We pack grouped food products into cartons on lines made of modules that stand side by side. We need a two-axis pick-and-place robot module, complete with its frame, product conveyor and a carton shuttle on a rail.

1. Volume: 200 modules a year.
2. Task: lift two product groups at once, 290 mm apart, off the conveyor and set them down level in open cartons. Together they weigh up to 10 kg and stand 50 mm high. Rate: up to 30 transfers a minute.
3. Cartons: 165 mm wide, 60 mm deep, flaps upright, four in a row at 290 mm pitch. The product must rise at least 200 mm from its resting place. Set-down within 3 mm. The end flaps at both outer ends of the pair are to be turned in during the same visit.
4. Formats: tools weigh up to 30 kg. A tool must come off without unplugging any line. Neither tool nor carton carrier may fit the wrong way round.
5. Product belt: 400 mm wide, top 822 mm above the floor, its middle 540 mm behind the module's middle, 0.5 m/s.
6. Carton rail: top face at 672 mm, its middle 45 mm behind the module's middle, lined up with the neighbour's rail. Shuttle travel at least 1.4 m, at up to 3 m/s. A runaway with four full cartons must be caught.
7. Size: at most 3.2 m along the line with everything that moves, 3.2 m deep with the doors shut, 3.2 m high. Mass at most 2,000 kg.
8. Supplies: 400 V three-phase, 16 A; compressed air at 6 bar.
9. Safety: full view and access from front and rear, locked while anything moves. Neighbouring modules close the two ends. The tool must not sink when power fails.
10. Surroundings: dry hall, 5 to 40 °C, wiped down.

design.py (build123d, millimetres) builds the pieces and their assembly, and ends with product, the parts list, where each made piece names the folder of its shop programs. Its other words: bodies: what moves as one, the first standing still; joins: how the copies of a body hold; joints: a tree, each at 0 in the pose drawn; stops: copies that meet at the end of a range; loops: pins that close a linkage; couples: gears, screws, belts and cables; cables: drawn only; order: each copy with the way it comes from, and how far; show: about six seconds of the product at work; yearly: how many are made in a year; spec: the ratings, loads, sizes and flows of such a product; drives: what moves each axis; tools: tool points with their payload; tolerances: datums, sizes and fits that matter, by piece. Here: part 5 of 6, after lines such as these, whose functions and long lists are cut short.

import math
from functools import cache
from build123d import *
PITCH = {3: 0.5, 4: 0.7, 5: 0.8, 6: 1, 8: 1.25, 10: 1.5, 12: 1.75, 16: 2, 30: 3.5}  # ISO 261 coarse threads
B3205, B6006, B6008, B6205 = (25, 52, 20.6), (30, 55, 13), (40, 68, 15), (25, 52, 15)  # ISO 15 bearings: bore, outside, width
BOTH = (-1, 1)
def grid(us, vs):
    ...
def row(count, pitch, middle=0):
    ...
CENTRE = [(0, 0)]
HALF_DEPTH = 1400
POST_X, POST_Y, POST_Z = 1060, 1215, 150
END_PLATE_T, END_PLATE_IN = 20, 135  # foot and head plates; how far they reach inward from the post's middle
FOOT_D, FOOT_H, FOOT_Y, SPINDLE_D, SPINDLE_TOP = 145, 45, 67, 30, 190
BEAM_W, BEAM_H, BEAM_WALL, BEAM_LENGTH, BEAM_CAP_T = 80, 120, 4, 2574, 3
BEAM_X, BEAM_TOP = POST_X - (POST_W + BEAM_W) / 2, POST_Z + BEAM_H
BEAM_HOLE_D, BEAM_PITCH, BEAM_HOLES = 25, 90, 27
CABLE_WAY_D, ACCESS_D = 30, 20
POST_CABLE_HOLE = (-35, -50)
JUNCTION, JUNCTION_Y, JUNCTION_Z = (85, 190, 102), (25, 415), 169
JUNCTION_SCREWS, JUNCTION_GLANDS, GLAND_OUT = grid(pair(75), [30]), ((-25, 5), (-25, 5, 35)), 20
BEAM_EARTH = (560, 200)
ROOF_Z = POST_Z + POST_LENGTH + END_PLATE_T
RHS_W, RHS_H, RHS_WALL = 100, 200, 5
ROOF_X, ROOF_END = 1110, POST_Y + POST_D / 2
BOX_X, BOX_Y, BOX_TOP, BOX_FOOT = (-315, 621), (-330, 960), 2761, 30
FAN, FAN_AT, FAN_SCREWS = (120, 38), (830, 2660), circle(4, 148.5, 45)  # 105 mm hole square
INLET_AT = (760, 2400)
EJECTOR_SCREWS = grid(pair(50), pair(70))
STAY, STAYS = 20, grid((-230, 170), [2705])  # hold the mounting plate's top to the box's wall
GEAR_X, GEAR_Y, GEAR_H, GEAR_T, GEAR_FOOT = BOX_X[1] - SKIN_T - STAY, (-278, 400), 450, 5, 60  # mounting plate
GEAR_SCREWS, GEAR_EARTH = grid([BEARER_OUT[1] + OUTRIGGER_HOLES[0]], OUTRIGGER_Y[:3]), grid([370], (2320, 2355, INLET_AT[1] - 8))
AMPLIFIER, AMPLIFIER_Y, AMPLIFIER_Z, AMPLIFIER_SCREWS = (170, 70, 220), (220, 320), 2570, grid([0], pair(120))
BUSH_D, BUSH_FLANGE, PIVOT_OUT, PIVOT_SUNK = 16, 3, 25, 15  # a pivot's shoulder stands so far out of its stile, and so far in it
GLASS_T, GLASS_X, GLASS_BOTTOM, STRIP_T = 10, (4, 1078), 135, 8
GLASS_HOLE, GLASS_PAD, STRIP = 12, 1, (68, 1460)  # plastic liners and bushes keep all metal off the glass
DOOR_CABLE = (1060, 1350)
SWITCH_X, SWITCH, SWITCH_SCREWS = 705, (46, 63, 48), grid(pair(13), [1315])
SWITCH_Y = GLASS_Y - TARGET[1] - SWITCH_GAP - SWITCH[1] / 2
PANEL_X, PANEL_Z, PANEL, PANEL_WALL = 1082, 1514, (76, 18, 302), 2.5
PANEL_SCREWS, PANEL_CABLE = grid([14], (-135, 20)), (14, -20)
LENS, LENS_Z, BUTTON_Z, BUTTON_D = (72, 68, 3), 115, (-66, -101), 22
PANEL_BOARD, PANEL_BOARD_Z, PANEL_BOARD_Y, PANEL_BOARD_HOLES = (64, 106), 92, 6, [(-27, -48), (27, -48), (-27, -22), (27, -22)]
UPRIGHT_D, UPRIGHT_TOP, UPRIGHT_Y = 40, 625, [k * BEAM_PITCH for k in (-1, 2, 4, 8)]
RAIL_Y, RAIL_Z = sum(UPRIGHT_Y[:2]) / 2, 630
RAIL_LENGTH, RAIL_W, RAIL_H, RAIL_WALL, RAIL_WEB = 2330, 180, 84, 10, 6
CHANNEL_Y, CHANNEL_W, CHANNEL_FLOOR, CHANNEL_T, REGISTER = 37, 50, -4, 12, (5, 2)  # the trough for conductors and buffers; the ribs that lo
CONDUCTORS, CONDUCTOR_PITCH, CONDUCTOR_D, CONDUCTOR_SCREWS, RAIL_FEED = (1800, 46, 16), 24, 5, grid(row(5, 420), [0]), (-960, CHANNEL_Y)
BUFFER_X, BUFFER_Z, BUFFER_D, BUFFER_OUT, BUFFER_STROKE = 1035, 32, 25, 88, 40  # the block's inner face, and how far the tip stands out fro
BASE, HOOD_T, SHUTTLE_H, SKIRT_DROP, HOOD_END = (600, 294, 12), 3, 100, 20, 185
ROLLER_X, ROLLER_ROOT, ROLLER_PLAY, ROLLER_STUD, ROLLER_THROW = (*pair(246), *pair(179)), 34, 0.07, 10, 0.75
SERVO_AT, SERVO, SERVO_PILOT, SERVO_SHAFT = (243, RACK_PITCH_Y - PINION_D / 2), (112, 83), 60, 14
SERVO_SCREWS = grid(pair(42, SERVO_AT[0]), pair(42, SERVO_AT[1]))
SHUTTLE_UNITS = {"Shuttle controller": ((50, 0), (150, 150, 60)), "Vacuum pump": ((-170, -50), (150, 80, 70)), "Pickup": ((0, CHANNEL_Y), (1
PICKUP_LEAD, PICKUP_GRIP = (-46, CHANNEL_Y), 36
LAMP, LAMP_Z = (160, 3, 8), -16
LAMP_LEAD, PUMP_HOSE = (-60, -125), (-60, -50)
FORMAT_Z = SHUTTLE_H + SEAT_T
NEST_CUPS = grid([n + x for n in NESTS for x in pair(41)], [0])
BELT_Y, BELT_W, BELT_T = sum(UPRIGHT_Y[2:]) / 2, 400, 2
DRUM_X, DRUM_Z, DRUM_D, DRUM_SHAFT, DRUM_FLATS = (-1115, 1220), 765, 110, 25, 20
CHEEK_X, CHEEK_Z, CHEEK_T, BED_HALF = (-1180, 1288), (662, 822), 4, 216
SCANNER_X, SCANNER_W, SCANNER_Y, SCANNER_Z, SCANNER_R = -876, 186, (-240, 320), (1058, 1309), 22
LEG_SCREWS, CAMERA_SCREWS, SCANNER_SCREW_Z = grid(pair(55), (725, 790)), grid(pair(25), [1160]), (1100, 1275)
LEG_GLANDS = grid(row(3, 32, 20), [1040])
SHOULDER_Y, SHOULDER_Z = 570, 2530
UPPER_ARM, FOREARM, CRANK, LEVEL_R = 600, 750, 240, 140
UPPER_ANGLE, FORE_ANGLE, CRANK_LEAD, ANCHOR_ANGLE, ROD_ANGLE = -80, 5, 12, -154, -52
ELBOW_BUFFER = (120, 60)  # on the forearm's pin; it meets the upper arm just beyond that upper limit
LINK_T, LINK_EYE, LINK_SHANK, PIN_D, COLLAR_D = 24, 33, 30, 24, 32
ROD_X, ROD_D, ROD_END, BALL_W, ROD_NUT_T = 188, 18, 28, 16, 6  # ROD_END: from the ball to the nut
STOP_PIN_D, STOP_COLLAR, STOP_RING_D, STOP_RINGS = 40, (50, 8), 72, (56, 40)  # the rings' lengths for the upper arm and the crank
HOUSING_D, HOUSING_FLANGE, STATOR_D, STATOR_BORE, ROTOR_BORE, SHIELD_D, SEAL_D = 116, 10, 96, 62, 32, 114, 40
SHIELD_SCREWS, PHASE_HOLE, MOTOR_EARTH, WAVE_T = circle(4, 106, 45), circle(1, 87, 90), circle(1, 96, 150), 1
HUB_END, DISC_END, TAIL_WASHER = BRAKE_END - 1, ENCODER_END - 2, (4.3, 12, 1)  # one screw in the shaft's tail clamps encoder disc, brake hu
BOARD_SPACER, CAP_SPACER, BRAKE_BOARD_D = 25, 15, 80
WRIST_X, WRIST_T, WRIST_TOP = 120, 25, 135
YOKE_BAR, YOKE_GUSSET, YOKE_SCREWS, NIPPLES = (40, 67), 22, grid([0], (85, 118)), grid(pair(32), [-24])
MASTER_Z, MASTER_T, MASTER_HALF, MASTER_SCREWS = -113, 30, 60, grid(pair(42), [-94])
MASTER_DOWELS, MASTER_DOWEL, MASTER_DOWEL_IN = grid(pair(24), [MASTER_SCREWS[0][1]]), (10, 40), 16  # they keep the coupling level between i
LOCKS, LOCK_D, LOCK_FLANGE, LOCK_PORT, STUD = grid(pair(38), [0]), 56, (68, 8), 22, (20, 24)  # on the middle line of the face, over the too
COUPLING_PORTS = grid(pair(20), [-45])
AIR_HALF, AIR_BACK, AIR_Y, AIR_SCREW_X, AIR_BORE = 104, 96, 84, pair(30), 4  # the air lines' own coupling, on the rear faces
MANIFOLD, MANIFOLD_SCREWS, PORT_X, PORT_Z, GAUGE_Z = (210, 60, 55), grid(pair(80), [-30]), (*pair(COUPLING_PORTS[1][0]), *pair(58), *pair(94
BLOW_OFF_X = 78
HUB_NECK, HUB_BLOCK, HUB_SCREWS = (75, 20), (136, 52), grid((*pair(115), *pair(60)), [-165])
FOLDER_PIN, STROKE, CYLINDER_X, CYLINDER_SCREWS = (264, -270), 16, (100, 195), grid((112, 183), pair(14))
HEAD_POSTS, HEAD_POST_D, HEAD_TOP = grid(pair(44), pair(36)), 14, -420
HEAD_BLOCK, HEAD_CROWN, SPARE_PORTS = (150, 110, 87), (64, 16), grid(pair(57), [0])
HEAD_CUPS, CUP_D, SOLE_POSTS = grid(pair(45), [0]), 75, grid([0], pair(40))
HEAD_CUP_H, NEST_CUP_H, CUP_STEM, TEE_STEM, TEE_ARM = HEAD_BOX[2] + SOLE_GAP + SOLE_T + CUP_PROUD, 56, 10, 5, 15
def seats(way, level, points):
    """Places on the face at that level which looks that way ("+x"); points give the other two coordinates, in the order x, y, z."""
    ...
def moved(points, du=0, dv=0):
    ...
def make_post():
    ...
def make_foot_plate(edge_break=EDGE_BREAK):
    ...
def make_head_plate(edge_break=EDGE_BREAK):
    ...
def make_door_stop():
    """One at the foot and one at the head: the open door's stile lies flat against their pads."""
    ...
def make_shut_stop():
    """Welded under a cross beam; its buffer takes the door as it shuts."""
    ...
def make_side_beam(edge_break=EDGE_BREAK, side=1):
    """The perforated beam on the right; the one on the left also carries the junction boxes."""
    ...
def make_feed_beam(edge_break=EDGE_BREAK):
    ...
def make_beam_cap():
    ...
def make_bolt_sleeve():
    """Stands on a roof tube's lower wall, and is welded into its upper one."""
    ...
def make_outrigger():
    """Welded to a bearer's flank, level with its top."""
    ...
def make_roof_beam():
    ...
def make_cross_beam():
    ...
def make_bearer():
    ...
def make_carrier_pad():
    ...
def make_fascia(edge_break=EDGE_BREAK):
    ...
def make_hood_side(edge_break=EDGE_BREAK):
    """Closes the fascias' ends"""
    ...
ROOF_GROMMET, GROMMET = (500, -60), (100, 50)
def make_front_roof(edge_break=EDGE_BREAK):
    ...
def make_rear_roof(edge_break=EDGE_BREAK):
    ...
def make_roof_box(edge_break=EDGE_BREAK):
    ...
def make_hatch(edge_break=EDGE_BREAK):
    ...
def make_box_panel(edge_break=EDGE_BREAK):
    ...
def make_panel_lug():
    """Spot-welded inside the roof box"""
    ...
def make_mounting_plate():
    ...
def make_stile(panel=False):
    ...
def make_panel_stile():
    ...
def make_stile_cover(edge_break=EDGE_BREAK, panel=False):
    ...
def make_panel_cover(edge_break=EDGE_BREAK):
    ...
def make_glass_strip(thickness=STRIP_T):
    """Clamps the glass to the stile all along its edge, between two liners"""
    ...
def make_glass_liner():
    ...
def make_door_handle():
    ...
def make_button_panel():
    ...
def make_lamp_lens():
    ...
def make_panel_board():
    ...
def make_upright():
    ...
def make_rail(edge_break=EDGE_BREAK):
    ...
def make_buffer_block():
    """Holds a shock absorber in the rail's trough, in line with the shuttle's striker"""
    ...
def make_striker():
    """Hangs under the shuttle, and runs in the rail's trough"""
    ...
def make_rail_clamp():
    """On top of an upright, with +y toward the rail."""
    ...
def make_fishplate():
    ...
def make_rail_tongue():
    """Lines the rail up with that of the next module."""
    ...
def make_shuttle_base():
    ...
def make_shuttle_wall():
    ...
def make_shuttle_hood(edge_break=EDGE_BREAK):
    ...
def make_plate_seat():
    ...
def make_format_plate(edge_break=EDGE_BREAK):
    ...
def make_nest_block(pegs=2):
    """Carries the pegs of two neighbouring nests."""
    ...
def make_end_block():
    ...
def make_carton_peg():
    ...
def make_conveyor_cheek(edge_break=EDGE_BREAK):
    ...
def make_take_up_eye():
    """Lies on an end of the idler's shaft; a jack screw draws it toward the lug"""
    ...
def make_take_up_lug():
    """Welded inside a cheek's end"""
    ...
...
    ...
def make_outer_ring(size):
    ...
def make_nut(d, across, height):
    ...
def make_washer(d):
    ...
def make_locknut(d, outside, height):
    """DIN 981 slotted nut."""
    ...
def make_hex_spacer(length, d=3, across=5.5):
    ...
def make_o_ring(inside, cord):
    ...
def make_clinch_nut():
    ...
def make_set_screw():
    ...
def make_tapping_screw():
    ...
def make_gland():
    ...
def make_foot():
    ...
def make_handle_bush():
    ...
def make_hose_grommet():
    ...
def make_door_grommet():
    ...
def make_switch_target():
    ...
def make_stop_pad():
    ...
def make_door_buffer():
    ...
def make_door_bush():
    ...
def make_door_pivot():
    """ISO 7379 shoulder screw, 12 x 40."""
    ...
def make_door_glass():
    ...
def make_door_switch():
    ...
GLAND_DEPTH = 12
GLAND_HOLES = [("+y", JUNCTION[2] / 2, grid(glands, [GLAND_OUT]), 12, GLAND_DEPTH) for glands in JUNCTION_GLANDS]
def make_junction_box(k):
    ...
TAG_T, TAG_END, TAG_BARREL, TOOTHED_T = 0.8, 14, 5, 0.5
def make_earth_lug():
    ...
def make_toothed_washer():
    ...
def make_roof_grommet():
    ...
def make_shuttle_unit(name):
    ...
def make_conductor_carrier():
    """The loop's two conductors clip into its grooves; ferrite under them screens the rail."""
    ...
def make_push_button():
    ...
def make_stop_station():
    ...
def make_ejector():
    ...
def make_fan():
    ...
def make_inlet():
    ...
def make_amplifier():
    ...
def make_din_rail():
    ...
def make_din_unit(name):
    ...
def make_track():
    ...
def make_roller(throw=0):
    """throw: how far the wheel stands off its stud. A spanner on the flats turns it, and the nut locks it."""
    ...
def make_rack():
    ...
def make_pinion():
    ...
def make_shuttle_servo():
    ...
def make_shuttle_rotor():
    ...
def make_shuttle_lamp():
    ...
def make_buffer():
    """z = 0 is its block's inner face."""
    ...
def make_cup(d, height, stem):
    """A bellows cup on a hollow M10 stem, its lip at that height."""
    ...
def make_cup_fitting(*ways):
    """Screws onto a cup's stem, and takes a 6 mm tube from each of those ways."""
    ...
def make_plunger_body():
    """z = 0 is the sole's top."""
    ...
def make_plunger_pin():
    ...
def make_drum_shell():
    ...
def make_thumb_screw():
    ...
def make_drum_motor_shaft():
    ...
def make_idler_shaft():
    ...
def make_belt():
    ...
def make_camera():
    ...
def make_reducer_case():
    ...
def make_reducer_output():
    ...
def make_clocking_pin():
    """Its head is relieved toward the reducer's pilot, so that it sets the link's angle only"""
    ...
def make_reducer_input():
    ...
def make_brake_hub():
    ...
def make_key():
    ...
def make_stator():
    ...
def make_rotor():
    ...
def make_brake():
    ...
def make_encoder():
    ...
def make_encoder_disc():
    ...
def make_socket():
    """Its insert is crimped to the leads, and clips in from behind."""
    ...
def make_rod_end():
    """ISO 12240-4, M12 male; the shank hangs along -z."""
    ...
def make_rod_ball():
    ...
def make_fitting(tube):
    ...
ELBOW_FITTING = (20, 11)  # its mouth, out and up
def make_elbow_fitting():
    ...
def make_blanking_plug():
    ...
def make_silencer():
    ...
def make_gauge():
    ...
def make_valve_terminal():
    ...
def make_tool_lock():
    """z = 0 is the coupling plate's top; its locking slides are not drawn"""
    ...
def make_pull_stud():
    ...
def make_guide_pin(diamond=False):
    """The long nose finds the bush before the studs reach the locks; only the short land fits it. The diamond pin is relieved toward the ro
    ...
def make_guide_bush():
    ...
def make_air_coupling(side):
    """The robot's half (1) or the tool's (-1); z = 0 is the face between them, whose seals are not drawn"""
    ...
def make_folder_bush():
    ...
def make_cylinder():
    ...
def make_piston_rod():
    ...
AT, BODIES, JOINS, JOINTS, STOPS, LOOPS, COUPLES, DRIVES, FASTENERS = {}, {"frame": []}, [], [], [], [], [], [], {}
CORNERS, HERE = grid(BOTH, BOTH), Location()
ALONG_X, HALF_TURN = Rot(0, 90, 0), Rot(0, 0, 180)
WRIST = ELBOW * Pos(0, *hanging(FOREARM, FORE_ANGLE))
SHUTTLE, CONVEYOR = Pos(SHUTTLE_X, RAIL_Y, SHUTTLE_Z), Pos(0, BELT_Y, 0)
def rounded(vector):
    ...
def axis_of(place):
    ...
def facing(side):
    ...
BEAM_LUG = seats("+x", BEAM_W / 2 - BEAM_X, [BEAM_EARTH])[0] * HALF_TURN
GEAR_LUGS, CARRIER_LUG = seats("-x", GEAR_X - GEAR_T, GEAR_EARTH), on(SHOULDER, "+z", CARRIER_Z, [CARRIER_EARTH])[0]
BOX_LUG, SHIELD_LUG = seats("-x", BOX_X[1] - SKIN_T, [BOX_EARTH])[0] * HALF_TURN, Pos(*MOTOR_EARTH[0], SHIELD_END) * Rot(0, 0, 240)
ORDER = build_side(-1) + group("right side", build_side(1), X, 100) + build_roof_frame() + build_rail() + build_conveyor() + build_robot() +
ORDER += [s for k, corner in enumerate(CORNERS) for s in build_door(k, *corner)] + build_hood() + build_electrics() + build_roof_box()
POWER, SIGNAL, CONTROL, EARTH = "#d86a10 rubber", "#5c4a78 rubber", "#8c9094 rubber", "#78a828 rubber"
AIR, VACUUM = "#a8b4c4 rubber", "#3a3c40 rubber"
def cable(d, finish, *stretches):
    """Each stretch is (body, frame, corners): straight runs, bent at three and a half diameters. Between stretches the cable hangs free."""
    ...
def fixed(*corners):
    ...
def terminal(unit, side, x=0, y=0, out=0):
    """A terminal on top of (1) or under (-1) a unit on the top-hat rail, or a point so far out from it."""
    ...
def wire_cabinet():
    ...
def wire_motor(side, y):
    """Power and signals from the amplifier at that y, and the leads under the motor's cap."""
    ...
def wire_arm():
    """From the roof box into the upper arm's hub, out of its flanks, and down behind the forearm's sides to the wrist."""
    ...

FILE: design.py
def wire_tool(side):
    """Every line to the tool ends on the coupling's halves, so that nothing is unplugged for a tool change."""
    top = MASTER_Z + MASTER_T
    lay = lambda d, finish, *corners: cable(d, finish, ("wrist", WRIST, [(side * x, y, z) for x, y, z in corners]))
    (x, y), gallery_z, valves, rear = COUPLING_PORTS[1], HEAD_TOP + GALLERY_Z, top + MANIFOLD[2], MANIFOLD_Y + 14
    x, z = x + ELBOW_FITTING[0], HUB_TOP - HUB_BLOCK[1] - ELBOW_FITTING[1]
    lay(8, VACUUM, (x, y, z), (70, y, z), (140, 40, -216), (262, 40, -216), (262, 40, -400), (262, 0, gallery_z), (HEAD_X[1] + HEAD_BLOCK[0] / 2 + 10, 0, gallery_z))
    for port, outlet in ((PORT_X[3], 113), (PORT_X[5], 162)):  # valves to the folder's cylinder
        lay(6, AIR, (port, 13, top + PORT_Z), (port, AIR_Y, top + PORT_Z), (port, AIR_Y, top))
        lay(6, AIR, (port, AIR_Y, HUB_TOP), (port, AIR_Y, -170), (outlet, AIR_Y, -260), (outlet, AIR_Y, -335), (outlet, 0, -335), (outlet, 0, FOLDER_PIN[1] - 36))
    starts = [(BLOW_OFF_X, rear, valves + 24), (0, 13, top + GAUGE_Z)][: 1 + (side > 0)]  # blow-off, and the vacuum switch's line
    for (x, _), (u, v, z), y in zip(CROWN_PORTS, starts, (96, 106)):
        x += HEAD_X[1]
        lay(4, AIR, (u, v, z), (u, AIR_Y, z), (u, AIR_Y, top))
        lay(4, AIR, (u, AIR_Y, HUB_TOP), (u, AIR_Y, -150), (u, y, -180), (x, y, -280), (x, y, -370), (x, 0, -370), (x, 0, HEAD_TOP + HEAD_CROWN[1] + 13))
    x, y = LOCKS[1][0], LOCK_PORT
    lay(4, AIR, (96, rear, valves + 24), (96, y, valves + 24), (96, y, top + 50), (x, y, top + 50), (x, y, top))  # opens the tool lock
    x, z = NIPPLES[1][0], WRIST_TOP + NIPPLES[1][1]
    lay(6, AIR, (x, rear, valves + 24), (x, 56, valves + 24), (x, 56, z), (x, YOKE_BAR[0] / 2 + 13, z))  # exhaust


def wire_frame():
    """Through the roof to the doors, and down the left posts to rail supply and conveyor box."""
    def under_roof(unit, k, x, y):
        lane, level = ROOF_GROMMET[0] + x, 2200 - 12 * k
        start = terminal(unit, -1, x + 8, 2 * y % 36 - 18)
        return [start, (*start[:2], 2380 - 6 * k), (lane, ROOF_GROMMET[1] + y, 2315), (lane, ROOF_GROMMET[1] + y, level)]

    for k, (sx, sy) in enumerate(CORNERS):
        way, z = under_roof("Safety relay", k, -14 + 7 * k, 25), ROOF_Z + RHS_H - 30 - 8 * k
        y = sy * (ROOF_END - RHS_W - 15)
        cable(5, CONTROL, fixed(*way, (way[-1][0], y, way[-1][2]), (way[-1][0], y, z), (sx * SWITCH_X, y, z), (sx * SWITCH_X, y, ROOF_Z - 12), (sx * SWITCH_X, sy * (SWITCH_Y - SWITCH[1] / 2), ROOF_Z - 12)))
    for k, (side, unit, body) in enumerate(((-1, "Controller", "front left door"), (1, "Safety relay", "rear right door"))):
        way, z, (x, y) = under_roof(unit, 4 + k, 14, 9 + 16 * k), ROOF_Z + RHS_H + 10, DOOR_CABLE
        inner, hole, level = ROOF_END - RHS_W - 30, PANEL_X + PANEL_CABLE[0], PANEL_Z + PANEL_CABLE[1]
        way += [(way[-1][0], side * inner, way[-1][2])] + ([(way[-1][0], -inner, z - 90), (-1000, -inner, z - 90), (-1000, -inner, z)] if side < 0 else [(1000, inner, way[-1][2]), (1000, inner, z)])
        inside = [(hole, HALF_DEPTH + 5, level), (PANEL_X, HALF_DEPTH + 5, level + 25), (PANEL_X, HALF_DEPTH + 8, PANEL_Z + PANEL_BOARD_Z - PANEL_BOARD[1] / 2 + 3)] if side < 0 else [(hole, HALF_DEPTH, level)]
        cable(4, CONTROL, fixed(*way, (side * 1000, side * y, z), (side * x, side * y, z), (side * x, side * y, ROOF_Z - 50)), (body, facing(side), [(hole, y, level + 60), (hole, y, level), *inside]))
    for k, (z, pin) in enumerate(grid(BUTTON_Z, (2, -2))):
        x, y, z = -13 - 2 * k, PANEL[1] - 11, z + pin
        cable(1.5, CONTROL, ("front left door", HALF_TURN * Pos(PANEL_X, HALF_DEPTH, PANEL_Z), [(0, y - 1, z), (x, y - 1, z), (x, y, z + 30), (x, y + 1.5, PANEL_BOARD_Z - PANEL_BOARD[1] / 2 + 3)]))
    post = (-POST_X - POST_CABLE_HOLE[0], POST_Y + POST_CABLE_HOLE[1])
    beside = -BEAM_X - (UPRIGHT_D / 2 + BEAM_W / 2 - BEAM_WALL) / 2  # in the beam, between the uprights and its outer wall
    for k, y in enumerate(JUNCTION_Y):
        way, lane, z = under_roof("Contactor", 6 + k, -7 + 14 * k, -27), post[1] - 5 + 10 * k, POST_Z + BEAM_H / 2 + 4 - 8 * k
        x, low = -BEAM_X - 24 + 7 * k, JUNCTION_Z + JUNCTION_SCREWS[0][1]
        drop = post[0] + 4 - 9 * k
        way += [(way[-1][0], lane, way[-1][2]), (way[-1][0], lane, 2040), (drop, lane, 2040), (drop, lane, 400), (drop, POST_Y, 300), (drop, POST_Y, z), (x, POST_Y, z), (beside, UPRIGHT_Y[-1] + BEAM_PITCH, z), (beside, y, low), (BEAM_W / 2 - BEAM_X, y, low)]
        cable(7, CONTROL, fixed(*way))
    way, z, face, low = under_roof("Controller", 8, 19, -9), POST_Z + BEAM_H / 2, BEAM_W / 2 - BEAM_X, low - 9
    way += [(way[-1][0], -post[1], way[-1][2]), (way[-1][0], -post[1], 2040), (post[0], -post[1], 2040), (post[0], -post[1], 400), (post[0], -POST_Y, 300), (post[0], -POST_Y, z)]
    cable(6, SIGNAL, fixed(*way, (beside, -POST_Y, z), (beside, JUNCTION_Y[0] - 4, low), (face, JUNCTION_Y[0] - 4, low)))
    cable(5, SIGNAL, fixed((face, JUNCTION_Y[0] + 4, low), (beside, JUNCTION_Y[0] + 4, low), (beside, JUNCTION_Y[1], low), (face, JUNCTION_Y[1], low)))


def wire_transport():
    x, top = BEAM_W / 2 - BEAM_X + GLAND_OUT, JUNCTION_Z + JUNCTION[2] / 2 - GLAND_DEPTH
    *rail_y, drum_y, camera_y, encoder_y = [y + dy for y, glands in zip(JUNCTION_Y, JUNCTION_GLANDS) for dy in glands]
    level, end = RAIL_Z + CHANNEL_FLOOR + CONDUCTORS[2] - CONDUCTOR_D / 2 - 0.5, CONDUCTORS[0] / 2
    under = RAIL_Z - RAIL_H / 2 - 14
    rise = lambda y, level: [(x, y, top), (x, y, BEAM_TOP + 20), (-BEAM_X, y, BEAM_TOP + 20), (-BEAM_X, y, level)]
    lane = lambda side, x, off, z=level: (x, RAIL_Y + CHANNEL_Y + side * off, z)
    groove = lambda side: [lane(side, -end - 25, CONDUCTOR_PITCH / 2), lane(side, end + 5, CONDUCTOR_PITCH / 2), lane(side, end + 25, 19), lane(side, end + 50, 19)]
    out, back = ([*rise(y, under), lane(side, RAIL_FEED[0], 4, under), lane(side, RAIL_FEED[0], 4), *groove(side)] for y, side in zip(rail_y, BOTH))
    cable(CONDUCTOR_D, CONTROL, fixed(*out, *back[::-1]))  # the conductor loop
    under, drum = UPRIGHT_TOP - 12, (DRUM_X[0], BELT_Y + BED_HALF - 5.5)
    cable(6, CONTROL, fixed(*rise(drum_y, under), (drum[0], drum_y, under), (*drum, under), (*drum, DRUM_Z - DRUM_SHAFT / 2)))
    encoder, lower = (DRUM_X[0], 2 * BELT_Y - drum[1]), under - 13
    cable(5, SIGNAL, fixed(*rise(encoder_y, lower), (encoder[0], encoder_y, lower), (*encoder, lower), (*encoder, DRUM_Z - DRUM_SHAFT / 2)))
    gland, outside = (SCANNER_X + LEG_GLANDS[1][0], LEG_GLANDS[1][1]), BELT_Y + LEG_Y[1] + 24
    cable(6, CONTROL, fixed(*rise(camera_y, under), (gland[0], camera_y + 50, under), (gland[0], outside, under), (gland[0], outside, gland[1]), (gland[0], BELT_Y + 195, gland[1]), (gland[0], BELT_Y + 195, CAMERA_SCREWS[0][1] - 55)))
    lay = lambda d, finish, *corners: cable(d, finish, ("shuttle", SHUTTLE, corners))
    (pump, pump_size), ((middle, _), size) = SHUTTLE_UNITS["Vacuum pump"], SHUTTLE_UNITS["Shuttle controller"]
    left, right, outlet = middle - size[0] / 2, middle + size[0] / 2, pump[0] + pump_size[0] / 2
    lay(6, CONTROL, (*PICKUP_LEAD, 0), (*PICKUP_LEAD, 40), (left, PICKUP_LEAD[1], 40))
    for d, finish, y in ((8, POWER, -18), (6, SIGNAL, -4)):
        lay(d, finish, (right, y, 54), (SERVO_AT[0] - SERVO[0] / 2, y, 54))
    lay(4, CONTROL, (left, -25, 25), (outlet, -25, 25))
    lay(4, CONTROL, (left, -65, 25), (LAMP_LEAD[0], -65, 25), (*LAMP_LEAD, 25), (*LAMP_LEAD, LAMP_Z + 1.5), (LAMP_LEAD[0], -BASE[1] / 2 - HOOD_T, LAMP_Z + 1.5))
    for side in BOTH:  # suction lines under the nests' cups
        x, y, low, z = PUMP_HOSE[0] + 4 * side, PUMP_HOSE[1] - 4, 50 - 5 * side, FORMAT_Z - 6
        cups = [u for u, _ in NEST_CUPS if u > 0]
        lay(6, VACUUM, (outlet, y, low), (x, y, low), (x, y, z), (x, 0, z), (side * (cups[0] - TEE_ARM), 0, z))
        for near, far in zip(cups, cups[1:]):
            lay(6, VACUUM, (side * (near + TEE_ARM), 0, z), (side * (far - TEE_ARM), 0, z))


def wire_earth():
    lug = lambda at, out: (at * Pos(TAG_END + out, 0, TAG_BARREL / 2)).position
    y, z, lane = INLET_AT[0], GEAR_EARTH[2][1], GEAR_X - 40
    cable(4, EARTH, fixed((BOX_X[1] - 14, y, z), (lane, y, z), (lane, 500, z), lug(GEAR_LUGS[2], 50), lug(GEAR_LUGS[2], 0)))
    cable(4, EARTH, fixed(lug(GEAR_LUGS[1], 0), lug(GEAR_LUGS[1], 60), lug(BOX_LUG, 60), lug(BOX_LUG, 0)))
    cable(4, EARTH, fixed(lug(GEAR_LUGS[0], 0), lug(GEAR_LUGS[0], 30), lug(CARRIER_LUG, 130), lug(CARRIER_LUG, 0)))
    cable(4, EARTH, fixed(lug(BEAM_LUG, 0), lug(BEAM_LUG, BEAM_EARTH[0] - TAG_END - JUNCTION_Y[1] - JUNCTION[1] / 2)))


wire_cabinet()
wire_earth()
wire_arm()
wire_frame()
wire_transport()
for hand, amplifier in zip(BOTH, AMPLIFIER_Y):
    wire_motor(hand, amplifier)
    wire_tool(hand)
for lead in row(3, 2):  # the vacuum switch's supply and signal
    cable(1.5, CONTROL, ("wrist", WRIST * Pos(lead, -MASTER_HALF, MASTER_Z + MASTER_T), [(0, -7, GAUGE_Z + 15), (0, -7, MANIFOLD[2] + 15), (0, 1, MANIFOLD[2] + 15)]))

if __name__ == "__main__":
    assembly = Compound(children=[
        AT["Feed beam"][0] * make_feed_beam(),  # Feed beam-1
        *[at * make_beam_cap() for at in AT["Beam cap"]],  # Beam cap
        *[at * make_post() for at in AT["Post"]],  # Post
        *[at * make_foot_plate() for at in AT["Foot plate"]],  # Foot plate
        *[at * make_head_plate() for at in AT["Head plate"]],  # Head plate
        *[at * make_nut(SPINDLE_D, 46, 24) for at in AT["Foot nut"]],  # Foot nut
        *[at * make_door_stop() for at in AT["Door stop"]],  # Door stop
        *[at * ring(CABLE_WAY_D - 4, CABLE_WAY_D, 0, END_PLATE_T) for at in AT["Cable bush"]],  # Cable bush
        *[at * make_door_bush() for at in AT["Door bush"]],  # Door bush
        *[at * make_foot() for at in AT["Levelling foot"]],  # Levelling foot
        *[at * make_set_screw() for at in AT["Spindle lock"]],  # Spindle lock
        *[at * make_cap_screw(8, 12) for at in AT["Cap screw M8x12"]],  # Cap screw M8x12
        *[at * make_upright() for at in AT["Upright"]],  # Upright
        *[at * make_cap_screw(12, 25) for at in AT["Cap screw M12x25"]],  # Cap screw M12x25
        AT["Rail supply"][0] * make_junction_box(0),  # Rail supply-1
        *[at * make_cap_screw(4, 10) for at in AT["Cap screw M4x10"]],  # Cap screw M4x10
        *[at * make_gland() for at in AT["Gland"]],  # Gland
        AT["Conveyor box"][0] * make_junction_box(1),  # Conveyor box-1
        *[at * make_earth_lug() for at in AT["Earth lug"]],  # Earth lug
        *[at * make_toothed_washer() for at in AT["Toothed washer"]],  # Toothed washer
        *[at * make_cap_screw(4, 8) for at in AT["Earth stud"]],  # Earth stud
        AT["Side beam"][0] * make_side_beam(),  # Side beam-1
        *[at * make_roof_beam() for at in AT["Roof beam"]],  # Roof beam
        *[at * make_cross_beam() for at in AT["Cross beam"]],  # Cross beam
        *[at * make_bearer() for at in AT["Bearer"]],  # Bearer
        *[at * make_carrier_pad() for at in AT["Carrier pad"]],  # Carrier pad
        *[at * make_dowel(12, 40) for at in AT["Dowel 12x40"]],  # Dowel 12x40
        *[at * make_door_switch() for at in AT["Door switch"]],  # Door switch
        *[at * make_cap_screw(5, 55) for at in AT["Cap screw M5x55"]],  # Cap screw M5x55
        AT["Rail"][0] * make_rail(),  # Rail-1
        AT["Rack"][0] * make_rack(),  # Rack-1
        *[at * make_cap_screw(5, 16) for at in AT["Cap screw M5x16"]],  # Cap screw M5x16
        *[at * make_track() for at in AT["Track"]],  # Track
        *[at * make_button_screw(6, 16) for at in AT["Button screw M6x16"]],  # Button screw M6x16
        AT["Rail tongue"][0] * make_rail_tongue(),  # Rail tongue-1
        *[at * make_button_screw(8, 20) for at in AT["Button screw M8x20"]],  # Button screw M8x20
        AT["Fishplate"][0] * make_fishplate(),  # Fishplate-1
        *[at * make_button_screw(6, 12) for at in AT["Button screw M6x12"]],  # Button screw M6x12
        *[at * make_rail_clamp() for at in AT["Rail clamp"]],  # Rail clamp
        *[at * make_cap_screw(8, 75) for at in AT["Cap screw M8x75"]],  # Cap screw M8x75
        *[at * make_cap_screw(10, 35) for at in AT["Cap screw M10x35"]],  # Cap screw M10x35
        AT["Shuttle base"][0] * make_shuttle_base(),  # Shuttle base-1
        *[at * make_roller() for at in AT["Guide roller"]],  # Guide roller
        *[at * make_roller(ROLLER_THROW) for at in AT["Eccentric roller"]],  # Eccentric roller
        AT["Shuttle servo"][0] * make_shuttle_servo(),  # Shuttle servo-1
        AT["Shuttle rotor"][0] * make_shuttle_rotor(),  # Shuttle rotor-1
        AT["Pinion"][0] * make_pinion(),  # Pinion-1
        *[at * make_button_screw(6, 25) for at in AT["Button screw M6x25"]],  # Button screw M6x25
        AT["Shuttle controller"][0] * make_shuttle_unit("Shuttle controller"),  # Shuttle controller-1
        *[at * make_cap_screw(5, 70) for at in AT["Cap screw M5x70"]],  # Cap screw M5x70
        AT["Vacuum pump"][0] * make_shuttle_unit("Vacuum pump"),  # Vacuum pump-1
        *[at * make_cap_screw(5, 80) for at in AT["Cap screw M5x80"]],  # Cap screw M5x80
        AT["Pickup"][0] * make_shuttle_unit("Pickup"),  # Pickup-1
        *[at * make_shuttle_wall() for at in AT["Shuttle wall"]],  # Shuttle wall
        AT["Shuttle hood"][0] * make_shuttle_hood(),  # Shuttle hood-1
        AT["Shuttle lamp"][0] * make_shuttle_lamp(),  # Shuttle lamp-1
        AT["Hose grommet"][0] * make_hose_grommet(),  # Hose grommet-1
        *[at * make_button_screw(5, 12) for at in AT["Button screw M5x12"]],  # Button screw M5x12

        *[at * make_plate_seat() for at in AT["Plate seat"]],  # Plate seat
        AT["Format plate"][0] * make_format_plate(),  # Format plate-1
        *[at * make_nest_block() for at in AT["Nest block"]],  # Nest block
        *[at * make_end_block() for at in AT["End block"]],  # End block
        *[at * make_carton_peg() for at in AT["Carton peg"]],  # Carton peg
        *[at * make_cap_screw(6, 60) for at in AT["Cap screw M6x60"]],  # Cap screw M6x60
        *[at * make_cup(33, NEST_CUP_H, CUP_STEM + TEE_STEM) for at in AT["Nest cup"]],  # Nest cup
        *[at * make_cup_fitting("+x", "-x") for at in AT["Cup tee"]],  # Cup tee
        *[at * make_cup_fitting("+x") for at in AT["Cup elbow"]],  # Cup elbow
        *[at * make_cap_screw(6, 40) for at in AT["Cap screw M6x40"]],  # Cap screw M6x40
        *[at * make_buffer() for at in AT["Rail buffer"]],  # Rail buffer
        *[at * make_conveyor_tie() for at in AT["Conveyor tie"]],  # Conveyor tie
        *[at * make_cap_screw(10, 90) for at in AT["Cap screw M10x90"]],  # Cap screw M10x90
        AT["Conveyor bed"][0] * make_conveyor_bed(),  # Conveyor bed-1
        *[at * make_nut_bar() for at in AT["Nut bar"]],  # Nut bar
        *[at * make_clinch_nut() for at in AT["Clinch nut"]],  # Clinch nut
        *[at * make_conveyor_cheek() for at in AT["Conveyor cheek"]],  # Conveyor cheek
        AT["Drum motor shaft"][0] * make_drum_motor_shaft(),  # Drum motor shaft-1
        AT["Drum motor shell"][0] * make_drum_shell(),  # Drum motor shell-1
        AT["Idler shaft"][0] * make_idler_shaft(),  # Idler shaft-1
        AT["Idler shell"][0] * make_drum_shell(),  # Idler shell-1
        *[at * make_button_screw(10, 20) for at in AT["Button screw M10x20"]],  # Button screw M10x20
        AT["Belt"][0] * make_belt(),  # Belt-1
        *[at * make_scanner_leg() for at in AT["Scanner leg"]],  # Scanner leg
        *[at * make_button_screw(6, 20) for at in AT["Button screw M6x20"]],  # Button screw M6x20
        AT["Line camera"][0] * make_camera(),  # Line camera-1
        AT["Scanner cover"][0] * make_scanner_cover(),  # Scanner cover-1
        *[at * make_scanner_end() for at in AT["Scanner end"]],  # Scanner end
        AT["Carrier base"][0] * make_carrier_base(),  # Carrier base-1
        *[at * make_carrier_cheek() for at in AT["Carrier cheek"]],  # Carrier cheek
        *[at * make_reducer_output() for at in AT["Reducer output"]],  # Reducer output
        *[at * make_reducer_input() for at in AT["Reducer input"]],  # Reducer input
        *[at * make_reducer_case() for at in AT["Reducer case"]],  # Reducer case
        *[at * make_cap_screw(8, 35) for at in AT["Cap screw M8x35"]],  # Cap screw M8x35
        *[at * make_clocking_pin() for at in AT["Clocking pin"]],  # Clocking pin
        *[at * make_o_ring(112, 2) for at in AT["Flange O-ring"]],  # Flange O-ring
        *[at * make_motor_flange() for at in AT["Motor flange"]],  # Motor flange
        *[at * ring(B6205[0], SEAL_D, 0, 7) for at in AT["Shaft seal"]],  # Shaft seal
        *[at * make_motor_shaft() for at in AT["Motor shaft"]],  # Motor shaft
        *[at * make_rotor() for at in AT["Rotor"]],  # Rotor
        *[at * make_inner_ring(B6205) for at in AT["Inner ring 6205"]],  # Inner ring 6205
        *[at * make_outer_ring(B6205) for at in AT["Outer ring 6205"]],  # Outer ring 6205
        *[at * make_key() for at in AT["Key"]],  # Key
        *[at * make_motor_housing() for at in AT["Motor housing"]],  # Motor housing
        *[at * make_stator() for at in AT["Stator"]],  # Stator
        *[at * make_motor_shield() for at in AT["Motor shield"]],  # Motor shield
        *[at * ring(44, 51.5, 0, WAVE_T) for at in AT["Wave washer"]],  # Wave washer
        *[at * make_cap_screw(4, 20) for at in AT["Cap screw M4x20"]],  # Cap screw M4x20
        *[at * make_brake_hub() for at in AT["Brake hub"]],  # Brake hub
        *[at * make_encoder_disc() for at in AT["Encoder disc"]],  # Encoder disc
        *[at * make_brake() for at in AT["Brake"]],  # Brake
        *[at * make_cap_screw(4, 40) for at in AT["Cap screw M4x40"]],  # Cap screw M4x40
        *[at * make_encoder() for at in AT["Encoder"]],  # Encoder
        *[at * make_cap_screw(3, 25) for at in AT["Cap screw M3x25"]],  # Cap screw M3x25
        *[at * make_hex_spacer(BOARD_SPACER) for at in AT["Board spacer"]],  # Board spacer
        *[at * make_brake_board() for at in AT["Brake board"]],  # Brake board
        *[at * make_hex_spacer(CAP_SPACER) for at in AT["Cap spacer"]],  # Cap spacer
        *[at * make_motor_cap() for at in AT["Motor cap"]],  # Motor cap
        *[at * make_cap_screw(3, 10) for at in AT["Cap screw M3x10"]],  # Cap screw M3x10
        *[at * make_socket() for at in AT["Motor socket"]],  # Motor socket
        *[at * make_stop_pin() for at in AT["Stop pin"]],  # Stop pin
        *[at * ring(STOP_PIN_D, STOP_RING_D, 0, STOP_RINGS[0]) for at in AT["Stop ring"]],  # Stop ring
        AT["Upper arm"][0] * make_upper_arm(),  # Upper arm-1
        AT["Elbow shaft"][0] * make_elbow_shaft(),  # Elbow shaft-1
        *[at * make_inner_ring(B6008) for at in AT["Inner ring 6008"]],  # Inner ring 6008
        *[at * make_outer_ring(B6008) for at in AT["Outer ring 6008"]],  # Outer ring 6008
        *[at * make_elbow_spacer() for at in AT["Elbow spacer"]],  # Elbow spacer
        AT["Hub lid"][0] * make_hub_lid(),  # Hub lid-1
        AT["Left elbow plate"][0] * make_left_elbow_plate(),  # Left elbow plate-1
        AT["Elbow tie"][0] * make_elbow_tie(),  # Elbow tie-1
        AT["Anchor pin"][0] * make_anchor_pin(),  # Anchor pin-1
        *[at * make_end_washer() for at in AT["End washer"]],  # End washer
        *[at * make_cap_screw(10, 25) for at in AT["Cap screw M10x25"]],  # Cap screw M10x25
        AT["Elbow pin"][0] * make_elbow_pin(),  # Elbow pin-1
        *[at * make_link() for at in AT["Link"]],  # Link
        AT["Anchor sleeve"][0] * make_anchor_sleeve(),  # Anchor sleeve-1
        AT["Elbow sleeve"][0] * make_elbow_sleeve(),  # Elbow sleeve-1
        AT["Elbow plate"][0] * make_elbow_plate(),  # Elbow plate-1
        *[at * make_forearm_side() for at in AT["Forearm side"]],  # Forearm side
        *[at * make_locknut(B6008[0], 58, 9) for at in AT["Elbow locknut"]],  # Elbow locknut
        *[at * make_set_screw() for at in AT["Set screw"]],  # Set screw
        *[at * make_cross_tube() for at in AT["Cross tube"]],  # Cross tube
        AT["Forearm pin"][0] * make_forearm_pin(),  # Forearm pin-1
        AT["Coupling plate"][0] * make_coupling_plate(),  # Coupling plate-1
        *[at * make_tool_lock() for at in AT["Tool lock"]],  # Tool lock
        *[at * make_o_ring(10, 2) for at in AT["Port O-ring"]],  # Port O-ring
        AT["Manifold"][0] * make_manifold(),  # Manifold-1
        *[at * make_cap_screw(6, 35) for at in AT["Cap screw M6x35"]],  # Cap screw M6x35
        AT["Valve terminal"][0] * make_valve_terminal(),  # Valve terminal-1
        *[at * make_cap_screw(4, 35) for at in AT["Cap screw M4x35"]],  # Cap screw M4x35
        AT["Vacuum gauge"][0] * make_gauge(),  # Vacuum gauge-1
        *[at * make_blanking_plug() for at in AT["Blanking plug"]],  # Blanking plug
        *[at * make_fitting(12) for at in AT["Fitting 12"]],  # Fitting 12
        *[at * make_fitting(6) for at in AT["Fitting 6"]],  # Fitting 6
        *[at * make_fitting(4) for at in AT["Fitting 4"]],  # Fitting 4
        AT["Left wrist cheek"][0] * make_left_wrist_cheek(),  # Left wrist cheek-1
        *[at * make_wrist_pin() for at in AT["Wrist pin"]],  # Wrist pin
        *[at * make_inner_ring(B6006) for at in AT["Inner ring 6006"]],  # Inner ring 6006
        *[at * make_outer_ring(B6006) for at in AT["Outer ring 6006"]],  # Outer ring 6006
        AT["Yoke bar"][0] * make_yoke_bar(),  # Yoke bar-1
        *[at * make_cap_screw(8, 30) for at in AT["Cap screw M8x30"]],  # Cap screw M8x30
        *[at * make_wrist_spacer() for at in AT["Wrist spacer"]],  # Wrist spacer
        AT["Wrist cheek"][0] * make_wrist_cheek(),  # Wrist cheek-1
        *[at * make_silencer() for at in AT["Silencer"]],  # Silencer
        *[at * make_button_screw(6, 35) for at in AT["Button screw M6x35"]],  # Button screw M6x35
        *[at * make_hose_guide() for at in AT["Hose guide"]],  # Hose guide
        *[at * make_cap_screw(5, 30) for at in AT["Cap screw M5x30"]],  # Cap screw M5x30
        *[at * make_locknut(B6006[0], 45, 7) for at in AT["Wrist locknut"]],  # Wrist locknut
        AT["Forearm sleeve"][0] * make_forearm_sleeve(),  # Forearm sleeve-1
        AT["Crank"][0] * make_crank(),  # Crank-1
        AT["Crank pin"][0] * make_crank_pin(),  # Crank pin-1
        *[at * make_cap_screw(12, 45) for at in AT["Cap screw M12x45"]],  # Cap screw M12x45
        AT["Hose post"][0] * make_hose_post(),  # Hose post-1
        *[at * make_level_rod() for at in AT["Levelling rod"]],  # Levelling rod
        *[at * make_rod_end() for at in AT["Fine rod end"]],  # Fine rod end
        *[at * make_rod_ball() for at in AT["Fine rod ball"]],  # Fine rod ball
        *[at * make_nut(12, 18, ROD_NUT_T) for at in AT["Fine rod nut"]],  # Fine rod nut
        *[at * make_rod_end() for at in AT["Rod end"]],  # Rod end
        *[at * make_rod_ball() for at in AT["Rod ball"]],  # Rod ball
        *[at * make_nut(12, 18, ROD_NUT_T) for at in AT["Rod nut"]],  # Rod nut
        *[at * make_cap_screw(16, 45) for at in AT["Cap screw M16x45"]],  # Cap screw M16x45
        AT["Tool deck"][0] * make_tool_deck(),  # Tool deck-1
        *[at * make_cylinder() for at in AT["Cylinder"]],  # Cylinder
        *[at * make_piston_rod() for at in AT["Piston rod"]],  # Piston rod
        *[at * make_cap_screw(5, 20) for at in AT["Cap screw M5x20"]],  # Cap screw M5x20
        *[at * make_head_block() for at in AT["Head block"]],  # Head block
        *[at * make_head_post() for at in AT["Head post"]],  # Head post
        *[at * make_cap_screw(6, 50) for at in AT["Cap screw M6x50"]],  # Cap screw M6x50
        *[at * make_fitting(8) for at in AT["Fitting 8"]],  # Fitting 8
        *[at * turned((0, -10), (10, -10), (10, 0), (0, 0)) for at in AT["Port plug"]],  # Port plug
        *[at * make_head_box() for at in AT["Head box"]],  # Head box
        *[at * make_sole_post() for at in AT["Sole post"]],  # Sole post
        *[at * make_head_sole() for at in AT["Head sole"]],  # Head sole
        *[at * make_plunger_body() for at in AT["Plunger body"]],  # Plunger body
        *[at * make_plunger_pin() for at in AT["Plunger pin"]],  # Plunger pin
        *[at * make_cup(CUP_D, HEAD_CUP_H, CUP_STEM) for at in AT["Head cup"]],  # Head cup
        *[at * make_cap_screw(6, 25) for at in AT["Cap screw M6x25"]],  # Cap screw M6x25
        *[at * make_folder_shaft() for at in AT["Folder shaft"]],  # Folder shaft
        *[at * make_folder() for at in AT["Folder"]],  # Folder
        *[at * make_folder_blade() for at in AT["Folder blade"]],  # Folder blade
        *[at * make_cap_screw(4, 16) for at in AT["Cap screw M4x16"]],  # Cap screw M4x16
        *[at * make_dowel(*MASTER_DOWEL) for at in AT["Dowel 10x40"]],  # Dowel 10x40
        *[at * make_dowel(8, 50) for at in AT["Dowel 8x50"]],  # Dowel 8x50
        *[at * make_dowel(8, 32) for at in AT["Dowel 8x32"]],  # Dowel 8x32
        AT["Tool hub"][0] * make_tool_hub(),  # Tool hub-1
        *[at * make_elbow_fitting() for at in AT["Elbow fitting"]],  # Elbow fitting
        *[at * make_tool_beam() for at in AT["Tool beam"]],  # Tool beam
        *[at * make_folder_bush() for at in AT["Folder bush"]],  # Folder bush
        *[at * make_button_screw(5, 16) for at in AT["Button screw M5x16"]],  # Button screw M5x16
        *[at * make_tool_doubler() for at in AT["Tool doubler"]],  # Tool doubler
        *[at * make_button_screw(8, 25) for at in AT["Button screw M8x25"]],  # Button screw M8x25
        *[at * make_pull_stud() for at in AT["Pull stud"]],  # Pull stud
        *[at * make_panel_stile() for at in AT["Panel stile"]],  # Panel stile
        *[at * make_panel_cover() for at in AT["Panel cover"]],  # Panel cover
        *[at * make_button_screw(5, 10) for at in AT["Button screw M5x10"]],  # Button screw M5x10
        AT["Button panel"][0] * make_button_panel(),  # Button panel-1
        AT["Lamp lens"][0] * make_lamp_lens(),  # Lamp lens-1
        *[at * ring(4, 5, -8, 0) for at in AT["Insert"]],  # Insert
        *[at * make_push_button() for at in AT["Push button"]],  # Push button
        *[at * make_nut(BUTTON_D, 26, 3) for at in AT["Button nut"]],  # Button nut
        AT["Panel board"][0] * make_panel_board(),  # Panel board-1
        *[at * make_tapping_screw() for at in AT["Board screw"]],  # Board screw
        *[at * make_door_glass() for at in AT["Door glass"]],  # Door glass
        *[at * make_switch_target() for at in AT["Switch target"]],  # Switch target
        *[at * ring(8.2, GLASS_HOLE - 0.2, 0.5 - GLASS_T, 0) for at in AT["Glass bush"]],  # Glass bush
        *[at * make_handle_bush() for at in AT["Handle bush"]],  # Handle bush
        *[at * make_glass_strip() for at in AT["Glass strip"]],  # Glass strip
        *[at * make_door_handle() for at in AT["Door handle"]],  # Door handle
        *[at * make_door_pivot() for at in AT["Door pivot"]],  # Door pivot
        *[at * make_stile() for at in AT["Stile"]],  # Stile
        *[at * make_stile_cover() for at in AT["Stile cover"]],  # Stile cover
        AT["Stop button"][0] * make_stop_station(),  # Stop button-1
        *[at * make_hood_side() for at in AT["Hood side"]],  # Hood side
        *[at * make_button_screw(5, 8) for at in AT["Button screw M5x8"]],  # Button screw M5x8
        AT["Front roof"][0] * make_front_roof(),  # Front roof-1
        AT["Roof grommet"][0] * make_roof_grommet(),  # Roof grommet-1
        *[at * make_button_screw(6, 10) for at in AT["Button screw M6x10"]],  # Button screw M6x10
        AT["Rear roof"][0] * make_rear_roof(),  # Rear roof-1
        *[at * make_fascia() for at in AT["Fascia"]],  # Fascia
        *[at * make_door_grommet() for at in AT["Door grommet"]],  # Door grommet
        AT["Mounting plate"][0] * make_mounting_plate(),  # Mounting plate-1
        AT["DIN rail"][0] * make_din_rail(),  # DIN rail-1
        *[at * make_button_screw(5, 6) for at in AT["Button screw M5x6"]],  # Button screw M5x6
        AT["Breaker"][0] * make_din_unit("Breaker"),  # Breaker-1
        AT["Contactor"][0] * make_din_unit("Contactor"),  # Contactor-1
        AT["Power supply"][0] * make_din_unit("Power supply"),  # Power supply-1
        AT["Controller"][0] * make_din_unit("Controller"),  # Controller-1
        AT["Safety relay"][0] * make_din_unit("Safety relay"),  # Safety relay-1
        *[at * make_amplifier() for at in AT["Servo amplifier"]],  # Servo amplifier
        *[at * make_cap_screw(5, 8) for at in AT["Cap screw M5x8"]],  # Cap screw M5x8
        AT["Roof box"][0] * make_roof_box(),  # Roof box-1
        *[at * make_panel_lug() for at in AT["Panel lug"]],  # Panel lug
        AT["Clinch stud"][0] * turned((0, 0), (4, 0), (4, 10, 0.4), (0, 10)),  # Clinch stud-1
        AT["Earth nut"][0] * make_nut(4, 7, 3.2),  # Earth nut-1
        AT["Vacuum ejector"][0] * make_ejector(),  # Vacuum ejector-1
        AT["Fan"][0] * make_fan(),  # Fan-1
        *[at * make_button_screw(4, 10) for at in AT["Button screw M4x10"]],  # Button screw M4x10
        AT["Supply socket"][0] * make_inlet(),  # Supply socket-1
        AT["Socket nut"][0] * make_nut(25, 30, 4),  # Socket nut-1
        *[at * make_box_panel() for at in AT["Box panel"]],  # Box panel
        *[at * make_cap_screw(6, 10) for at in AT["Cap screw M6x10"]],  # Cap screw M6x10
        *[at * make_conductor_carrier() for at in AT["Conductor carrier"]],  # Conductor carrier
        *[at * make_buffer_block() for at in AT["Buffer block"]],  # Buffer block
        *[at * make_nut(BUFFER_D, 30, 8) for at in AT["Buffer nut"]],  # Buffer nut
        *[at * make_striker() for at in AT["Striker"]],  # Striker
        *[at * make_nut(ROLLER_STUD, 16, 8.4) for at in AT["Roller nut"]],  # Roller nut
        *[at * make_washer(8) for at in AT["Washer M8"]],  # Washer M8
        *[at * make_washer(10) for at in AT["Washer M10"]],  # Washer M10
        *[at * make_washer(12) for at in AT["Washer M12"]],  # Washer M12
        *[at * make_cap_screw(8, 40) for at in AT["Cap screw M8x40"]],  # Cap screw M8x40
        *[at * make_cap_screw(5, 45) for at in AT["Cap screw M5x45"]],  # Cap screw M5x45
        *[at * make_dowel(8, 40) for at in AT["Dowel 8x40"]],  # Dowel 8x40
        *[at * make_button_screw(8, 10) for at in AT["Button screw M8x10"]],  # Button screw M8x10
        *[at * make_take_up_eye() for at in AT["Take-up eye"]],  # Take-up eye
        *[at * make_take_up_lug() for at in AT["Take-up lug"]],  # Take-up lug
        *[at * make_thumb_screw() for at in AT["Thumb screw"]],  # Thumb screw
        *[at * make_guide_bush() for at in AT["Guide bush"]],  # Guide bush
        *[at * make_guide_pin() for at in AT["Guide pin"]],  # Guide pin
        *[at * make_guide_pin(True) for at in AT["Diamond pin"]],  # Diamond pin
        *[at * make_air_coupling(1) for at in AT["Air coupling"]],  # Air coupling
        *[at * make_air_coupling(-1) for at in AT["Tool air coupling"]],  # Tool air coupling
        *[at * make_cap_screw(6, 30) for at in AT["Cap screw M6x30"]],  # Cap screw M6x30
        *[at * make_inner_ring(B3205) for at in AT["Inner ring 3205"]],  # Inner ring 3205
        *[at * make_outer_ring(B3205) for at in AT["Outer ring 3205"]],  # Outer ring 3205
        *[at * make_rod_pin() for at in AT["Rod pin"]],  # Rod pin
        *[at * make_button_screw(8, 16) for at in AT["Rod screw"]],  # Rod screw
        *[at * ring(COLLAR_D + 0.1, ELBOW_BUFFER[0], 0, ELBOW_BUFFER[1]) for at in AT["Elbow buffer"]],  # Elbow buffer
        *[at * make_crank_stop_pin() for at in AT["Crank stop pin"]],  # Crank stop pin
        *[at * ring(STOP_PIN_D, STOP_RING_D, 0, STOP_RINGS[1]) for at in AT["Crank stop ring"]],  # Crank stop ring
        *[at * ring(*TAIL_WASHER[:2], 0, TAIL_WASHER[2]) for at in AT["Tail washer"]],  # Tail washer
        *[at * make_cap_screw(3, 8) for at in AT["Cap screw M3x8"]],  # Cap screw M3x8
        *[at * make_bolt_sleeve() for at in AT["Bolt sleeve"]],  # Bolt sleeve
        *[at * make_outrigger() for at in AT["Outrigger"]],  # Outrigger
        *[at * make_cap_screw(12, 220) for at in AT["Cap screw M12x220"]],  # Cap screw M12x220
        *[at * make_hatch() for at in AT["Hatch"]],  # Hatch
        *[at * make_hex_spacer(STAY, 6, 10) for at in AT["Plate stay"]],  # Plate stay
        *[at * make_din_unit("Fuse block") for at in AT["Fuse block"]],  # Fuse block
        *[at * make_din_unit("Supply buffer") for at in AT["Supply buffer"]],  # Supply buffer
        *[at * make_glass_liner() for at in AT["Glass liner"]],  # Glass liner
        *[at * make_button_screw(8, 40) for at in AT["Button screw M8x40"]],  # Button screw M8x40
        *[at * make_shut_stop() for at in AT["Shut stop"]],  # Shut stop
        *[at * make_door_buffer() for at in AT["Door buffer"]],  # Door buffer
        *[at * make_stop_pad() for at in AT["Stop pad"]],  # Stop pad
    ])


def made(name, material, finish):
    return {name: {"folder": name.lower().replace(" ", "_").replace("-", "_"), "material": material, "finish": finish}}


def thread(d, start, end, male=False, pitch=None):
    return {"male": male, "d": d, "pitch": pitch or PITCH[d], "from": rounded(start), "to": rounded(end)}


def tapped(way, level, points, d, depth):
    return [thread(d, seat.position, seat.position - axis_of(seat) * depth) for seat in seats(way, level, points)]


def stud(d, start, end, pitch=None):
    return [thread(d, (0, 0, start), (0, 0, end), True, pitch)]


def bought(name, what, finish, grams=None, threads=None, **more):
    return {name: {"bought": what, "finish": finish, **({"grams": grams} if grams else {}), **({"threads": threads} if threads else {}), **more}}


def joint_values(y, z):
    """Shoulder and swing that put the wrist's axis there."""
    reach, bearing_angle = math.hypot(y - SHOULDER_Y, z - SHOULDER_Z), math.degrees(math.atan2(y - SHOULDER_Y, SHOULDER_Z - z))
    lean = lambda own, other: math.degrees(math.acos((own**2 + reach**2 - other**2) / (2 * own * reach)))
    return {"shoulder": round(bearing_angle - lean(UPPER_ARM, FOREARM) - UPPER_ANGLE, 1), "swing": round(bearing_angle + lean(FOREARM, UPPER_ARM) - FORE_ANGLE, 1)}


S235, DC01, V2A, V2A_BAR, CRMO = "mild steel S235", "steel DC01", "stainless steel 304", "stainless steel 303", "alloy steel 42CrMo4"
AL, AL_SHEET, AL_PROFILE = "aluminium 6061-T6", "aluminium 5052-H32", "aluminium 6063-T6"
DARK, WHITE, GREY, BLACK = "#27232f paint", "#e2e0e0 paint", "#a2a4a4 paint", "black plastic"
BLUE_GREY, WARM_GREY, RAIL_GREY, BLACK_AL = "#9ba5b6 anodised aluminium", "#b4b0a6 anodised aluminium", "#9a9ca0 anodised aluminium", "black anodised aluminium"
STEEL, BLACKENED = "stainless steel", "blackened steel"
MADE = [
    (S235, WHITE, ["Post", "Foot plate", "Head plate", "Roof beam", "Cross beam", "Bearer", "Carrier pad", "Bolt sleeve", "Outrigger", "Door stop", "Shut stop"]),
    (S235, GREY, ["Carrier base", "Carrier cheek"]),
    (AL_SHEET, DARK, ["Fascia", "Hood side"]),
    (DC01, DARK, ["Stile cover", "Panel cover"]),
    (DC01, GREY, ["Roof box", "Hatch", "Box panel", "Panel lug"]),
    (V2A, STEEL, ["Side beam", "Feed beam", "Beam cap", "Fishplate", "Conveyor cheek", "Conveyor bed", "Take-up eye", "Take-up lug", "Nut bar", "Scanner leg", "Scanner cover", "Scanner end", "Tool doubler", "Head box", "Folder blade"]),
    (V2A_BAR, STEEL, ["Upright", "Head post", "Sole post", "Folder shaft"]),
    (CRMO, BLACKENED, ["Motor shaft", "Elbow shaft", "Anchor pin", "Elbow pin", "Forearm pin", "Crank pin", "Stop pin", "Crank stop pin", "Wrist pin", "Elbow spacer", "Wrist spacer", "Anchor sleeve", "Elbow sleeve", "Forearm sleeve"]),
    (CRMO, "zinc steel", ["End washer", "Rod pin"]),
    (S235, BLACKENED, ["Rail tongue", "Buffer block", "Striker"]),
    (AL_SHEET, "aluminium", ["Front roof", "Rear roof", "Mounting plate"]),
    (AL_SHEET, BLUE_GREY, ["Shuttle hood"]),
    (AL_PROFILE, RAIL_GREY, ["Rail"]),
    (AL, "aluminium", ["Stile", "Panel stile", "Glass strip", "Door handle", "Conveyor tie", "Shuttle wall", "Plate seat", "Hose post"]),
    (AL, BLUE_GREY, ["Rail clamp", "Shuttle base", "Wrist cheek", "Left wrist cheek", "Yoke bar", "Coupling plate", "Tool beam", "Tool deck", "Folder", "Head block"]),
    (AL, WARM_GREY, ["Format plate", "Nest block", "End block", "Hub lid", "Crank", "Link", "Elbow plate", "Left elbow plate", "Elbow tie", "Forearm side", "Cross tube", "Manifold", "Tool hub", "Head sole"]),
    (AL, BLACK_AL, ["Levelling rod", "Motor flange", "Motor housing", "Motor shield", "Motor cap"]),
    ("aluminium A356", "#b4b0a6 paint", ["Upper arm"]),
    ("acetal (POM)", "#5a96f0 plastic", ["Carton peg"]),
    ("acetal (POM)", BLACK, ["Hose guide", "Glass liner"]),
    ("PA12", "#3c3c3e plastic", ["Button panel"]),
    ("acrylic", "#10f020 plastic", ["Lamp lens"]),
    ("FR4", "green plastic", ["Panel board", "Brake board"]),
]
REDUCER, SERVO_KIT, BRAKE, ENCODER = "cycloidal reducer 101:1, 780 N m, 1900 N m at starts and stops, with main bearing for 1700 N m of tilt", "frameless servo motor 400 V 2.9 kW, 8 N m", "spring-applied brake 24 V 16 W, 12 N m", "multiturn absolute encoder kit 5 V"
FLAT_SERVO, RACK_SET, DRUM, IDLER = "flat servo motor 48 V 500 W, 4 N m, with encoder and 8 N m spring-applied brake", "rack and pinion set, module 1.5", "synchronous drum motor 400 V 120 W, geared, with encoder", "idler roller with ball bearings"
ROD_END_NAME, AIR_CYLINDER, TOOL_LOCK = "rod end ISO 12240-4 M12", "block air cylinder 20 x 16, side-mounted, with clevis", "clamping cartridge 56, spring-locked and air-released, 4 kN pull-down, 15 kN holding, with its stud"
SPRING_PLUNGER, GLAND_THREADS = "spring plunger M12, 30 stroke, 2 to 5 N", [[{**t, "pitch": 1.5} for t in tapped(*holes)] for holes in GLAND_HOLES]
BOUGHT = [
    bought("Foot nut", "weld nut M30", "steel", None, [thread(SPINDLE_D, (0, 0, 0), (0, 0, 24))]),
    bought("Spindle lock", "set screw M8 x 16 with brass tip", STEEL, None, stud(8, 0, -16)),
    bought("Levelling foot", "levelling foot 145 with M30 spindle", STEEL, 2400, stud(SPINDLE_D, 70, SPINDLE_TOP)),
    bought("Door bush", "flanged bronze bush 12 x 16 x 23", "bronze"),  # bushes, dowels and keys are oversize as sold; drawn at nominal size
    bought("Door pivot", "shoulder screw ISO 7379 12 x 40, M10, class 12.9", "zinc steel", None, stud(10, -PIVOT_OUT - PIVOT_SUNK, -PIVOT_OUT - PIVOT_SUNK - 16)),
    bought("Door buffer", "polyurethane buffer 20 x 10 with M6 stud", "#d8d4c8 rubber", 10, stud(6, 0, -10)),
    bought("Stop pad", "polyurethane pad 16 x 36 x 10, 90 Shore A", "#d8d4c8 rubber", 7),
    bought("Door glass", "toughened safety glass 10 mm, cut and drilled", "clear", material="glass"),
    bought("Glass bush", "nylon sleeve 8.2 x 11.8 x 9.5", "white plastic", material="PA6"),
    bought("Handle bush", "flanged nylon bush 6.2 x 11.8, flange 16", "white plastic", material="PA6"),
    bought("Door switch", "door safety switch 24 V, two channels, with 50 N latch and 2 kN guard lock", "#4a4a4c plastic", 240),
    bought("Switch target", "coded target with locking pin", "#4a4a4c plastic", 35),
    bought("Rail supply", "inductive feed unit IP65, 400 V 750 W, fused, with bus node", "#8e9494 plastic", 1500, GLAND_THREADS[0]),
    bought("Conveyor box", "servo drive IP65, 400 V 1.5 A, with STO, encoder input and output, bus node and fused 24 V outlet", "#8e9494 plastic", 1400, GLAND_THREADS[1]),
    bought("Earth stud", "ISO4762 M4x8", STEEL),
    bought("Clinch stud", "STUD M4x10", "zinc steel"),
    bought("Earth nut", "ISO4032 M4", "zinc steel"),
    bought("Earth lug", "crimp ring terminal M4 for 2.5 mm2", "zinc steel", 1),
    bought("Toothed washer", "toothed lock washer DIN 6797 J 4.3", "zinc steel"),
    bought("Cable bush", "cable bush 26 x 30 x 20", "black rubber", material="rubber EPDM"),
    bought("Door grommet", "ribbed push-in grommet for a 12 mm hole", "black rubber", material="rubber EPDM"),  # drawn without its ribs
    bought("Hose grommet", "grommet for a 30 mm hole", "black rubber", material="rubber EPDM"),
    bought("Roof grommet", "oval grommet 100 x 50", "black rubber", material="rubber EPDM"),
    bought("Push button", "piezo push button 22 mm, 24 V", STEEL, 15, stud(BUTTON_D, 0, -11, 1)),
    bought("Button nut", "panel nut M22 x 1", STEEL, 4, [thread(BUTTON_D, (0, 0, 0), (0, 0, 3), pitch=1)]),
    bought("Stop button", "emergency stop station 24 V, two channels", "#d8b400 plastic", 250, tapped("-y", 0, PANEL_SCREWS, 4, 12)),
    bought("Insert", "INSERT M4x8", "brass"),
    bought("Board screw", "TAPPING 2.9x9.5", "zinc steel"),
    bought("Clinch nut", "CLINCH M6", "zinc steel"),  # those in the stainless bed are the hardened stainless type
    bought("Gland", "GLAND M12", BLACK),
    bought("Vacuum ejector", "multistage vacuum ejector 6 bar with 24 V valve and filter", "#404242 plastic", 2200, tapped("-z", 0, EJECTOR_SCREWS, 6, 14)),
    bought("Fan", "filter fan 24 V 4 W, 120 mm, blowing in", BLACK, 250, tapped("-z", 0, FAN_SCREWS, 4, 12)),
    bought("Supply socket", "panel plug 400 V 16 A, 3 P + N + PE, with bus contacts", "zinc steel", 120, stud(25, 0, -14, 1.5)),
    bought("Socket nut", "locknut M25 x 1.5", "zinc steel", 12, [thread(25, (0, 0, 0), (0, 0, 4), pitch=1.5)]),
    bought("DIN rail", "top-hat rail EN 60715 35 x 7.5", "zinc steel"),
    bought("Breaker", "circuit breaker 400 V 16 A, 3 poles", "#d0d0cc plastic", 400),
    bought("Contactor", "safety contactor 400 V 18 A, coil 24 V", "#50545a plastic", 450),
    bought("Power supply", "power supply 400 V to 24 V 10 A", "aluminium", 900),
    bought("Fuse block", "electronic fuse block 24 V, 8 channels, 1 to 4 A", "#d0d0cc plastic", 160),
    bought("Supply buffer", "capacitor buffer module 24 V, 10 A for 0.4 s", "#50545a plastic", 700),
    bought("Plate stay", "hexagon spacer M6 x 20, male and female", "zinc steel", None, stud(6, 0, -9) + tapped("+z", STAY, CENTRE, 6, 11)),
    bought("Controller", "motion controller 24 V with I/O and radio link", "#d0d0cc plastic", 600),
    bought("Safety relay", "safety relay 24 V, two channels, with delayed contacts, guard lock output and safety radio", "#e0c000 plastic", 300),
    bought("Servo amplifier", "servo amplifier 400 V 6 A, 18 A peak, with 230 uF link, controlled stop at mains failure, brake chopper and built-in 200 W braking resistor, STO, safe speed and position limits and two-channel safe brake output", "#50545a plastic", 2600),
    bought("Track", "hardened V guide track 30 x 8, with screw slots", "#84888c steel"),
    bought("Conductor carrier", "conductor carrier for an inductive rail, PVC on ferrite, 46 x 16", "#84888c plastic", 3400),
    bought("Guide roller", "V guide roller 42 with ball bearing and M10 stud", BLACKENED, 130, stud(ROLLER_STUD, BASE[2], BASE[2] + 13)),
    bought("Eccentric roller", "V guide roller 42 with ball bearing, M10 stud and 0.75 eccentric", BLACKENED, 130, stud(ROLLER_STUD, BASE[2], BASE[2] + 13)),  # drawn at mid-setting
    bought("Roller nut", "ISO4032 M10", STEEL),
    bought("Rack", RACK_SET, BLACKENED),
    bought("Pinion", RACK_SET, BLACKENED),  # drawn to its tips and the rack to its roots, without teeth
    bought("Shuttle servo", FLAT_SERVO, BLACK, 3100, tapped("-z", 0, moved(SERVO_SCREWS, -SERVO_AT[0], -SERVO_AT[1]), 6, 17)),
    bought("Shuttle rotor", FLAT_SERVO, "steel", 900),
